We sell racks and rack accessories to installers of network and audio equipment. They need a brush panel that closes an empty rack unit and still lets cables through from front to back.

1. It fills one unit (1U) of a 19 inch rack to EIA-310 / IEC 60297. Finished width is 482.6 ±0.4 mm. Unit pitch is 44.45 mm, with at least 0.5 mm left between neighbouring panels.
2. It mounts on the front of the posts with M6 or 10-32 screws, on centres of 465.1 x 31.75 mm. The posts stand 450 mm apart. Fixed parts may reach 15 mm behind the mounting face.
3. Cables can pass anywhere along at least 350 mm.
4. A booted network plug, up to 12 mm wide and 15 mm high, passes in both directions with no more than 10 N by hand.
5. With no cable in place, no open gap over 1 mm shows from straight in front. The closure recovers after a cable is withdrawn either way. It need not be airtight.
6. It carries 50 N of cable weight and drag, bunched at the worst place, and sags less than 1 mm. Cables must not rest on sharp edges.
7. The face is flat and black, and shows no fixings except the rack screws.
8. One person fits or removes it from the front with a screwdriver, without moving the units above and below.
9. It weighs no more than 0.4 kg, so that a box of 50 stays within 20 kg.
10. It works in dry indoor rooms, with air up to 60 °C behind it.
11. We expect to buy 20,000 a year. This is a low-priced accessory, so cost matters a great deal, but it must look tidy beside good equipment.

# The design

## What the rack leaves free

The rack fixes the outline, the slots and the 450 mm between the posts. Inside that, two loads matter: 50 N of cables on the lower edge of the opening, and 10 N of plug force on whatever closes it.

The bare face is 482.6 x 43.45 mm. With 0.1 mm of coat a side it becomes 482.8 x 43.65 mm, which leaves 0.8 mm between neighbours. The slots are 10 x 7 mm. An M6 screw lets the panel shift 2 mm sideways and a 10-32 screw 2.6 mm, so I make the top and bottom folds 444.5 mm long, which gives them 2.75 mm at each post.

## Closing the opening around a cable

| Option | Result |
|---|---|
| Slit rubber sheet | The slit gapes beside each cable |
| Two brushes meeting halfway | Half the free length makes each filament about 8 times as stiff (1/L³). Cables also lie on the lower brush, and there are two brushes to buy and hold |
| One brush hanging from the top | Long, soft filaments; cables lie on steel. **Chosen** |

The window is 400 x 21 mm. The brush is 410 mm long, so it overlaps 5 mm at each end, and 26 mm high, with about 22 mm of free filament.

The height follows from the plug. The brush's lips stand 1.5 mm above the window. A plug bows the fill to a radius of about 2.6 mm, which puts its middle 1.1 mm below the window's top edge. Half the spread fill takes another 1.5 mm, so 21 − 1.1 − 1.5 = 18.4 mm stays clear for a 15 mm plug.

The fill is 0.2 mm nylon 6. At that bow its surface strain is 0.1 / 2.6 = 3.8%. A 0.3 mm filament would reach 5.8% and be more likely to keep a bend.

The tips end 0.6 mm above the bare lower edge. If they touched it, they would drag and stay folded. With the brush trimmed 0.3 mm long and 0.1 mm of coat both under the tips and above the brush, 0.1 mm remains for error in the weld height, so the jig's scatter must be measured before release.

## A lower edge that carries cables

| Lower border, 11.2 mm high, 1.5 mm steel | Mid-span sag from bending, 50 N over 400 mm, ends hinged |
|---|---|
| Flat strip | I = 177 mm⁴: 1.8 mm, and cables lie on a cut edge |
| Folded back at top and bottom | I = about 716 mm⁴: 0.44 mm. **Chosen** |

The window's lower edge therefore becomes a sill, folded back 10 mm overall. Its outside radius is 2.5 mm and its flat is 5 mm deep. The rear edge turns down 5 mm over the same radius, because cables that hang behind the panel would otherwise bear on a cut edge. That costs 13 g. The panel's top and bottom edges are folded to the same depth.

Load on the sill's rear edge also twists this open section. It acts 13.7 mm from the shear centre: 342 N·mm x 200 mm / (79,000 x 33) = 0.026 rad, which adds 0.36 mm. The worst sag is about 0.8 mm.

The sill is cut from the window's own waste. It is 394 mm long, which leaves 3 mm at each end for the punch. Cables can touch the cut edges there, at the sill's ends and up the window's sides, so the die coins them round to 0.5 mm. The corners beside the lances are still square. The face's stands up to 2.5 mm proud of the sill's front bend, and the sill's runs 1.5 mm from the back of the face to where the coining begins. A cable at the very end can press on both.

Sheet of 2 mm would raise the panel from 275 to about 366 g. With 33 g of retainer and 35 g of brush, that breaks the 0.4 kg limit. At 1.5 mm the total is 343 g before coating.

## Holding the brush with nothing on the face

Screws or rivets through the top border would show. Tabs lanced from the border would leave holes in the face. Instead I spot weld a thin steel retainer to the back, using a flat electrode on the face side.

The retainer has seven pads, 66 mm apart, with six 51 mm jaws between them. The pads are 12 x 8 mm, and the flat behind the top border is 8.7 mm high. A 10 mm electrode clears the top flange by 0.4 mm.

Each jaw wraps the brush's 3.8 mm channel and turns in under its rear lip. The jaw's mouth closes to 3.1 mm, so the channel cannot drop out. A plug force of 10 N at the tips puts 10 x 26.4 = 264 N·mm on the jaw's roof. Taken by one jaw, that is 5.2 N·mm per mm of length. The 0.8 mm steel yields at 0.8² / 6 x 340 = 36. Beside the weld pads the strip is only 4 mm high. If half the moment passed each side there as twist alone, the stress would be 3 x 132 / (4 x 0.8²) = 155 MPa, above DC01's 81 MPa in shear. The panel's back and the brush's channel take a share, so this has to be tested. I can't count on that share alone, so the retainer is HC340LA, not DC01: 340 / √3 = 196 MPa. Its jaws spring back more as they close. A plug close beside a pad can send nearly all the moment past one side, up to 3 x 264 / (4 x 0.8²) = 309 MPa, so the test must push there as well. That is above yield, so the retainer must become 1 mm HC420LA: 3 x 265 / (4 x 1²) = 199 MPa against 420 / √3 = 242, for 8 g more.

A short jaw beyond each end closes 25° further and stops the brush from creeping along. The brush has 0.5 mm of play at each end.

## Pieces, and what their making asks

At 20,000 a year, progressive dies cost less per piece than cutting and folding singly.

| Piece | Material | Process | Effect on shape |
|---|---|---|---|
| Panel | DC01, 1.5 mm | Progressive die, powder coat | 0.75 mm corners; 2.35 mm of steel between the slots and the nearest long edge; fold ends lanced 0.8 mm past the bend; burr at the back and under the sill; window's edges, and sill's ends from 3 mm back, coined to 0.5 mm |
| Retainer | HC340LA, 0.8 mm | Progressive die; coated with the panel; closed in a press | One inside bend radius, 0.8 mm; a 1.5 mm relief beside each jaw |
| Strip brush | Galvanised steel channel and core wire, nylon 6 fill | Bought cut to length, trimmed to ±0.3 mm | A stock channel section, 3.8 x 4.1 mm |

The lances are 0.1 mm wide and the coat fills them, so no relief notches show. Inside the brush, the filaments fold round a 1.6 mm wire behind a 1.4 mm mouth, so a pull wedges them tighter.

## Assembly: oven first, nylon last

1. Stamp both steel pieces and brush the panel's cut edges.
2. Weld the retainer on in a jig that stands on the sill, because the tip gap is measured from there.
3. Powder coat the two together and cure at 180 to 200 °C. Nylon 6 melts at about 220 °C, so the brush stays out of the oven.
4. Slide the brush in from one end through the open jaws.
5. Close jaws and end stops in one press stroke.
6. Comb the bristles, look for gaps against a light, pass a test plug both ways and try the slots on a rack gauge.

## Check against the brief

| Need | Verdict |
|---|---|
| 1. Rack unit | Width met: 482.8 mm coated. Gap met at rest, 0.8 mm between centred panels; missed under the worst cable load, which closes it. The lower border must become a closed, taller box that sags at most 0.8 − 0.5 = 0.3 mm, with a shorter brush above it. The plug can spare 3.4 mm of height, and the mass limit about 40 g beside a 1 mm retainer |
| 2. Posts and depth | Met: folds at most 444.5 mm long; steel reaches 8.5 mm behind the mounting face, of 15 allowed; slots on 465.1 x 31.75 mm centres take either screw |
| 3. Cable length | Met: 400 mm |
| 4. Plug | Size met: 18.4 mm clear. Force to be tested; I expect 2 to 5 N, and up to 5 x (22 / 18.6)³ = 8 N if the taller border takes all 3.4 mm, so size and force are both to be tested with the shorter brush. The retainer's hold at 10 N is missed by the sum above with the plug beside a pad, 309 against 196 MPa; the retainer must become 1 mm HC420LA, and is to be tested there too |
| 5. Gap and recovery | Gap met: 0.9 mm at the short trim limit, before coating, and 0.7 mm after it, which leaves 0.3 mm for the weld height. Recovery to be tested |
| 6. Sag | Met: about 0.8 mm at the sill's rear edge |
| 6. No sharp edges | Partly missed: the sill's front and rear are bends of 2.5 mm outside radius over 394 mm; its ends from 3 mm back, the last 3 mm beside them and the window's sides are coined to 0.5 mm, for more tool work. The corners beside the lances are only brushed and coated. The die must coin them round too, once the sill is folded |
| 7. Face | Met by layout; weld marks to be checked on first samples |
| 8. Front service | Met: four rack screws, once the cables are drawn back |
| 9. Mass | Met as drawn: 343 g plus about 9 g of coat (0.06 m² x 0.1 mm x 1.5 g/cm³), 352 of 400 g |
| 10. Environment | Met for dry rooms by coated or galvanised steel and nylon; the bristles' recovery after long bending at 60 °C is to be tested |
| 11. Volume and cost | Processes suit 20,000 a year; not costed, so dies, brush, welding and coating must be priced before tooling. Tidy look to be judged on first samples |

The worst sag uses up the 0.8 mm gap to the unit below. That miss stands until the lower border is stiffened.

I accept these weak spots:
- The sill is no bend guide for fibre, and the brush gives no strain relief.
- Air can pass between the steel and the curtain at the window's ends.
- Powder may craze where the jaws close. The bend is hidden, and harmless in a dry room.
- The brush cannot be replaced, so a worn panel is changed whole.
- The coat insulates. A site that wants the panel bonded needs toothed washers under the rack screws, and must measure the path to earth, as the posts may be painted too.

The model that follows still has the open lower border, the long brush, the 0.8 mm retainer and the square corners beside the sill's lances. How to close and weld the box is still to be worked out. The box and the corners both alter the panel's die, and the thicker steel alters the retainer's, so the tooling waits for them.

design.py (build123d, millimetres) builds the pieces and their assembly, and ends with product, the parts list, where each made piece names the folder of its shop programs. Its other words: bodies: what moves as one, the first standing still; joins: how the copies of a body hold; joints: a tree, each at 0 in the pose drawn; order: each copy with the way it comes from, and how far; show: about six seconds of the product at work; stands: false if it is held, hung or bolted down; mounted: what a wall, door or bench holds; set: formed after fitting; flexes: a piece that bends as the hinge; carries: the load of its use; yearly: how many are made in a year; spec: the ratings, loads, sizes and flows of such a product; tools: tool points with their payload.

FILE: design.py
"""1U rack brush panel: a folded steel face, and a strip brush crimped into a retainer behind its window."""
from math import cos, radians, sin, tan
from random import Random

from build123d import *


# Panel. Face and slots mate with the posts of a 19 inch rack, 1U (EIA-310, IEC 60297).
WIDTH, HEIGHT = 482.6, 43.45  # 43.65 high with its powder coat
SLOT_X, SLOT_Z = 465.1, 31.75
SLOT_L, SLOT_W = 10, 7  # for M6 or 10-32 rack screws
PANEL_T = 1.5  # 1.7 with its powder coat
PANEL_R = 1  # inside the folds
CORNER_R = 0.75
WINDOW_L, WINDOW_H = 400, 21
FLANGE_L, FLANGE_DEPTH = 444.5, 10  # passes the 450 between the posts
SILL_L = 394  # the window's lower edge is folded back, and the cables lie on it
SILL_FRONT, SILL_LIP = 3, 5  # how far back its coined ends begin, and the height of its rear edge, turned down over a bend
EDGE_R = 0.5  # coined round the window and on the sill's ends
SLIT_W, SLIT_DEPTH = 0.1, 3.3  # each fold's ends are lanced, with no scrap, to past the bend; the coat fills the cut

# Strip brush, bought cut to length and trimmed to +-0.3
BRUSH_L, BRUSH_H = 410, 26  # overlaps the window's ends
TIP_GAP = 0.6  # over the sill, so that the tips swing home from either side
CHANNEL_W, CHANNEL_LEG, CHANNEL_T, CHANNEL_R = 3.8, 4.1, 0.56, 0.5  # a catalogue size; its pinched ends are drawn plain
CRIMP_AT, CRIMP_ANGLE = 2.2, 22  # from the channel's back to where its lips turn in
WIRE_D = 1.6
NECK_W = 1.4  # the fill's thickness at the lips
FLEX_R = 2.6  # the tightest bow of the fill, from the lips on, round a plug that fills the window
TUFTS, ROWS, ROW_PITCH = 25, (21, 36, 31), 0.46  # strands in each row of a tuft, from the front
STRAND_D = 0.44
FAN = 2.5  # degrees by which the outer rows spread at most

# Retainer: a strip spot welded behind the top border by its pads, with jaws between them that wrap the channel
RETAINER_L, RETAINER_T, RETAINER_R = 423, 0.8, 0.8
RETAINER_DROP = 5.3  # from the channel's back to the strip's lower edge, which stays above the window
PADS, PAD_PITCH, PAD_L, PAD_H = 7, 66, 12, 8  # each takes a nugget of 4, from an electrode of 10
RELIEF_W, RELIEF_PAST = 1.5, 0.5  # width of a relief, and how far it runs past its bend
LIP_L = 1.6  # lies on the channel's own lip, and ends with it
JAW_OPEN = 40  # degrees, as stamped: room for the coat and the widest channel
STOP_SHUT = 25  # degrees by which a short jaw past each end of the brush is closed further

# Outside face, the way it looks, length, depth
FOLDS = [(HEIGHT / 2, 1, FLANGE_L, FLANGE_DEPTH), (-HEIGHT / 2, -1, FLANGE_L, FLANGE_DEPTH), (-WINDOW_H / 2, 1, SILL_L, SILL_FRONT)]
SILL_Z = (HEIGHT - WINDOW_H) / 2
BRUSH_Y, BRUSH_Z = PANEL_T + RETAINER_T + CHANNEL_W / 2, SILL_Z + TIP_GAP + BRUSH_H
WIRE_Z = -CHANNEL_W / 2  # the fill is as thick over the wire as beside it
FLEX_Z = -CHANNEL_LEG - FLEX_R  # a filament so bowed points as if it were hinged here
WALL_L = CRIMP_AT + (CHANNEL_R + CHANNEL_T - RETAINER_R) * tan(radians(CRIMP_ANGLE) / 2) - RETAINER_R
JAW_FLATS = (RETAINER_DROP - RETAINER_R, CHANNEL_W - 2 * RETAINER_R, WALL_L, LIP_L)  # base, roof, wall, lip
PAD_XS = [(i - (PADS - 1) / 2) * PAD_PITCH for i in range(PADS)]
JAW_XS, JAW_L = [x + PAD_PITCH / 2 for x in PAD_XS[:-1]], PAD_PITCH - PAD_L - 2 * RELIEF_W
STOP_X = PAD_XS[-1] + PAD_L / 2 + RELIEF_W
TUFT_L = BRUSH_L / TUFTS
TUFT_ROOTS = [((i - (TUFTS - 1) / 2) * TUFT_L, BRUSH_Y, BRUSH_Z + FLEX_Z) for i in range(TUFTS)]


def bent_section(start, heading, flats, angles, thickness, radius):
    """The section of a bent strip, from where its middle line starts, its flats, the bends between them and their inside radius."""
    with BuildSketch() as section:
        with BuildLine():
            flat = PolarLine(start, flats[0], heading)
            for angle, length in zip(angles, flats[1:]):
                bend = JernArc(flat @ 1, flat % 1, radius + thickness / 2, angle)
                flat = Line(bend @ 1, bend @ 1 + (bend % 1) * length)
        trace(line_width=thickness)
    return section.sketch


def sill_back():
    """The sill behind its front bend, with its rear edge turned down and its ends coined. Origin: the middle of the face."""
    t, fold = PANEL_T, PANEL_R + PANEL_T
    start = (FLANGE_DEPTH - t / 2, -WINDOW_H / 2 - SILL_LIP)
    with BuildPart() as back:
        with BuildSketch(Plane.YZ.offset(-SILL_L / 2)):
            add(bent_section(start, 90, (SILL_LIP - fold, FLANGE_DEPTH - fold - SILL_FRONT), [90], t, PANEL_R))
        extrude(amount=SILL_L)
        fillet(back.edges().filter_by(Axis.Y).group_by(Axis.Z)[-1], EDGE_R)  # runs on down the turned edge
    return back.part


def make_panel():
    """Origin: the middle of the face."""
    t, fold, back = PANEL_T, PANEL_R + PANEL_T, sill_back()
    with BuildPart() as panel:
        with BuildSketch(Plane.XZ):  # face, ears, window and slots
            RectangleRounded(WIDTH, HEIGHT, CORNER_R)
            RectangleRounded(WINDOW_L, WINDOW_H, CORNER_R, mode=Mode.SUBTRACT)
            with GridLocations(SLOT_X, SLOT_Z, 2, 2):
                SlotOverall(SLOT_L, SLOT_W, mode=Mode.SUBTRACT)
            for z, _, length, _ in FOLDS:
                with Locations((0, z)):
                    Rectangle(length + 2 * SLIT_W, 2 * SLIT_DEPTH, mode=Mode.SUBTRACT)
        extrude(amount=-t)
        fillet(panel.edges().filter_by(Axis.Z).group_by(Axis.X)[2], EDGE_R)  # from one side of the window it runs on round the rest
        for z, way, length, depth in FOLDS:  # flanges and the sill's front
            with BuildSketch(Plane.YZ):
                add(bent_section((depth, z - way * t / 2), 180, (depth - fold, SLIT_DEPTH - fold), [way * 90], t, PANEL_R))
            extrude(amount=length / 2, both=True)
        fillet(panel.edges().filter_by(Axis.Z).group_by(Axis.Y)[-1], CORNER_R)
        add(back)
    return panel.part


def channel_section():
    t, corner = CHANNEL_T, CHANNEL_R + CHANNEL_T
    lip = CHANNEL_LEG - CRIMP_AT - (CHANNEL_R + t / 2) * radians(CRIMP_ANGLE)
    with BuildSketch() as section:
        add(bent_section((0, -t / 2), 0, (CHANNEL_W / 2 - corner, CRIMP_AT - corner, lip), (-90, -CRIMP_ANGLE), t, CHANNEL_R))
        mirror(about=Plane.YZ)
    return section.sketch


def make_backing_channel():
    """Origin, as for wire, fold and retainer: the middle of the channel's back."""
    with BuildPart() as channel:
        with BuildSketch(Plane.YZ):
            add(channel_section())
        extrude(amount=BRUSH_L / 2, both=True)
    return channel.part


def make_core_wire():
    with BuildPart() as wire:
        with BuildSketch(Plane.YZ), Locations((0, WIRE_Z)):
            Circle(WIRE_D / 2)
        extrude(amount=BRUSH_L / 2, both=True)
    return wire.part


def make_bristle_fold():
    """The fixed part of the fill: the filaments' middles, folded over the wire and pinched by the lips."""
    half = [(CHANNEL_W / 2 - CHANNEL_T, -CHANNEL_T), (CHANNEL_W / 2 - CHANNEL_T, -CRIMP_AT - CHANNEL_R), (NECK_W / 2, -CHANNEL_LEG), (NECK_W / 2, FLEX_Z)]
    with BuildPart() as fold:
        with BuildSketch(Plane.YZ):
            Polygon(*[(-u, v) for u, v in half], *half[::-1], align=None)
            fillet(vertices().group_by(Axis.Y)[-1], CHANNEL_R)
            add(channel_section(), mode=Mode.SUBTRACT)
            with Locations((0, WIRE_Z)):
                Circle(WIRE_D / 2, mode=Mode.SUBTRACT)
        extrude(amount=BRUSH_L / 2, both=True)
    return fold.part


def make_bristle_tuft():
    """A plug's width of the fill's free length: rows of strands that spread unevenly. Origin: where it leaves the fold."""
    scatter, strands = Random(1), []
    with BuildPart() as tuft:
        Box(TUFT_L, NECK_W, STRAND_D, align=(Align.CENTER, Align.CENTER, Align.MAX))
        for row, count in enumerate(ROWS, -1):
            pitch = TUFT_L / count
            for place in GridLocations(pitch, 0, count, 1):
                shift, lean = scatter.uniform(-0.4, 0.4) * (pitch - STRAND_D), radians(row * scatter.uniform(0, FAN))
                with BuildSketch(place * Pos(shift, row * ROW_PITCH, -STRAND_D), mode=Mode.PRIVATE) as root:
                    Circle(STRAND_D / 2)
                strands.append(extrude(root.sketch, BRUSH_H + FLEX_Z - STRAND_D, dir=(0, sin(lean), -cos(lean)), mode=Mode.PRIVATE))
        add(strands)
    return tuft.part


def jaw_section(shut):
    """Base, roof, wall and lip, with the wall turned in by so many degrees."""
    start = (-(CHANNEL_W + RETAINER_T) / 2, -RETAINER_DROP)
    return bent_section(start, 90, JAW_FLATS, (-90, -90 - shut, -CRIMP_ANGLE), RETAINER_T, RETAINER_R)


def make_retainer(jaws=0, stops=STOP_SHUT):
    """Closed on the brush; as stamped, its jaws and stops stand open."""
    base, upward = JAW_FLATS[0], (Align.CENTER, Align.MIN)
    with BuildPart() as retainer:
        with BuildSketch(Plane.XZ.offset(CHANNEL_W / 2)), Locations((0, -RETAINER_DROP)):  # base, pads and reliefs
            Rectangle(RETAINER_L, base, align=upward)
            with GridLocations(PAD_PITCH, 0, PADS, 1):
                RectangleRounded(PAD_L, PAD_H, RETAINER_T / 2, align=upward)
                with Locations((0, base - RELIEF_PAST + PAD_H / 2)), GridLocations(PAD_L + RELIEF_W, 0, 2, 1):
                    SlotOverall(PAD_H, RELIEF_W, rotation=90, mode=Mode.SUBTRACT)
        extrude(amount=RETAINER_T)
        with BuildSketch(*[Plane.YZ.offset(x) for x in JAW_XS]):  # jaws
            add(jaw_section(jaws))
        extrude(amount=JAW_L / 2, both=True)
        with BuildSketch(Plane.YZ.offset(STOP_X), Plane.YZ.offset(-RETAINER_L / 2)):  # a stop at each end
            add(jaw_section(stops))
        extrude(amount=RETAINER_L / 2 - STOP_X)
    return retainer.part


if __name__ == "__main__":
    brush, tuft = Location((0, BRUSH_Y, BRUSH_Z)), make_bristle_tuft()
    assembly = Compound(children=[
        Location((0, 0, HEIGHT / 2)) * make_panel(),  # Panel-1
        brush * make_retainer(),  # Retainer-1
        brush * make_backing_channel(),  # Backing channel-1
        brush * make_core_wire(),  # Core wire-1
        brush * make_bristle_fold(),  # Bristle fold-1
        *[Location(root) * tuft for root in TUFT_ROOTS],  # Bristle tuft
    ])

TUFT_COPIES = [f"Bristle tuft-{i + 1}" for i in range(TUFTS)]
BRUSH = f"strip brush {BRUSH_L} x {BRUSH_H}, galvanised backing {CHANNEL_W} x {CHANNEL_LEG} with pinched ends, straight black nylon 6 fill 0.2"
FILL = {"bought": BRUSH, "material": "PA6", "finish": "black plastic", "flexible": True}
FLEX_ANGLE = 90  # for a plug that fills the window
PLUG_ANGLE = 85  # for a network plug in its boot
CABLE_LOAD = 50  # newtons, on the sill
PLUGS = ((6, PLUG_ANGLE), (13, -PLUG_ANGLE), (20, PLUG_ANGLE))

product = {
    "name": "1U rack brush panel",
    "yearly": 20000,
    "pieces": {
        "Panel": {"folder": "panel", "material": "steel DC01", "finish": "black paint"},
        "Retainer": {"folder": "retainer", "material": "steel HC340LA", "finish": "black paint", "set": True},
        "Backing channel": {"bought": BRUSH, "material": "galvanised steel DX51D", "finish": "zinc steel", "grams": 18},
        "Core wire": {"bought": BRUSH, "material": "mild steel S235", "finish": "zinc steel", "grams": 6.5},
        # Each filament runs unbroken from tip to tip round the wire; fold and tufts are its root and its swinging length
        "Bristle fold": {**FILL, "grams": 3},
        "Bristle tuft": {**FILL, "grams": 0.3},
    },
    "bodies": {"panel": ["Panel-1"], **{f"tuft {n}": [copy] for n, copy in enumerate(TUFT_COPIES, 1)}},
    "joins": [["Retainer-1", "Panel-1", "weld"],  # spot welds; a flat backing electrode leaves the face smooth
              ["Retainer-1", "Backing channel-1", "crimp"],
              ["Backing channel-1", "Bristle fold-1", "crimp"], ["Bristle fold-1", "Core wire-1", "crimp"]],  # made by the brush's maker
    # Filaments bow along their length and part sideways round a cable
    # They swing both ways, but for the two at the ends, which reach behind the steel
    "joints": [{"name": f"bend {n}", "type": "hinge", "on": "panel", "moves": f"tuft {n}", "at": root, "axis": [1, 0, 0],
                "range": [-FLEX_ANGLE if 1 < n < TUFTS else 0, FLEX_ANGLE], "flexes": copy}
               for n, (copy, root) in enumerate(zip(TUFT_COPIES, TUFT_ROOTS), 1)],
    "order": [
        {"put": ["Panel-1"]},
        {"put": ["Retainer-1"], "from": [0, 1, 0], "travel": 20},  # welded in a jig that stands on the sill, and coated with the panel
        {"group": "brush", "steps": [  # it comes from its maker as one unit; these two steps only gather it
            {"put": ["Backing channel-1", "Core wire-1", "Bristle fold-1", *TUFT_COPIES[::2]]},
            {"put": TUFT_COPIES[1::2], "from": [0, 0, -1], "travel": 30}]},
        {"put": ["@brush"], "from": [1, 0, 0], "travel": WIDTH},  # slid through the open jaws; one stroke of a press closes jaws and stops
    ],
    "show": [{"move": {f"bend {n - 1}": angle / 3, f"bend {n}": angle, f"bend {n + 1}": angle / 3}, "seconds": 1}
             for n, swing in PLUGS for angle in (swing, 0)],
    "stands": False,  # four screws, which belong to the rack, hold it by its ears
    "mounted": ["Panel-1"],
    "carries": [{"on": ["Panel-1"], "newtons": CABLE_LOAD}],
    "spec": {"loads": [{"on": "Panel-1", "newtons": CABLE_LOAD, "way": [0, 0, -1], "at": [0, FLANGE_DEPTH / 2, SILL_Z]}],
             "size": [WIDTH, FLANGE_DEPTH, HEIGHT], "grams": 343, "mates": [["Panel-1", "rack 19 1U"]],
             "swap": {"pull": [0, -1, 0], "grip": "Panel-1", "tools": True}},
}
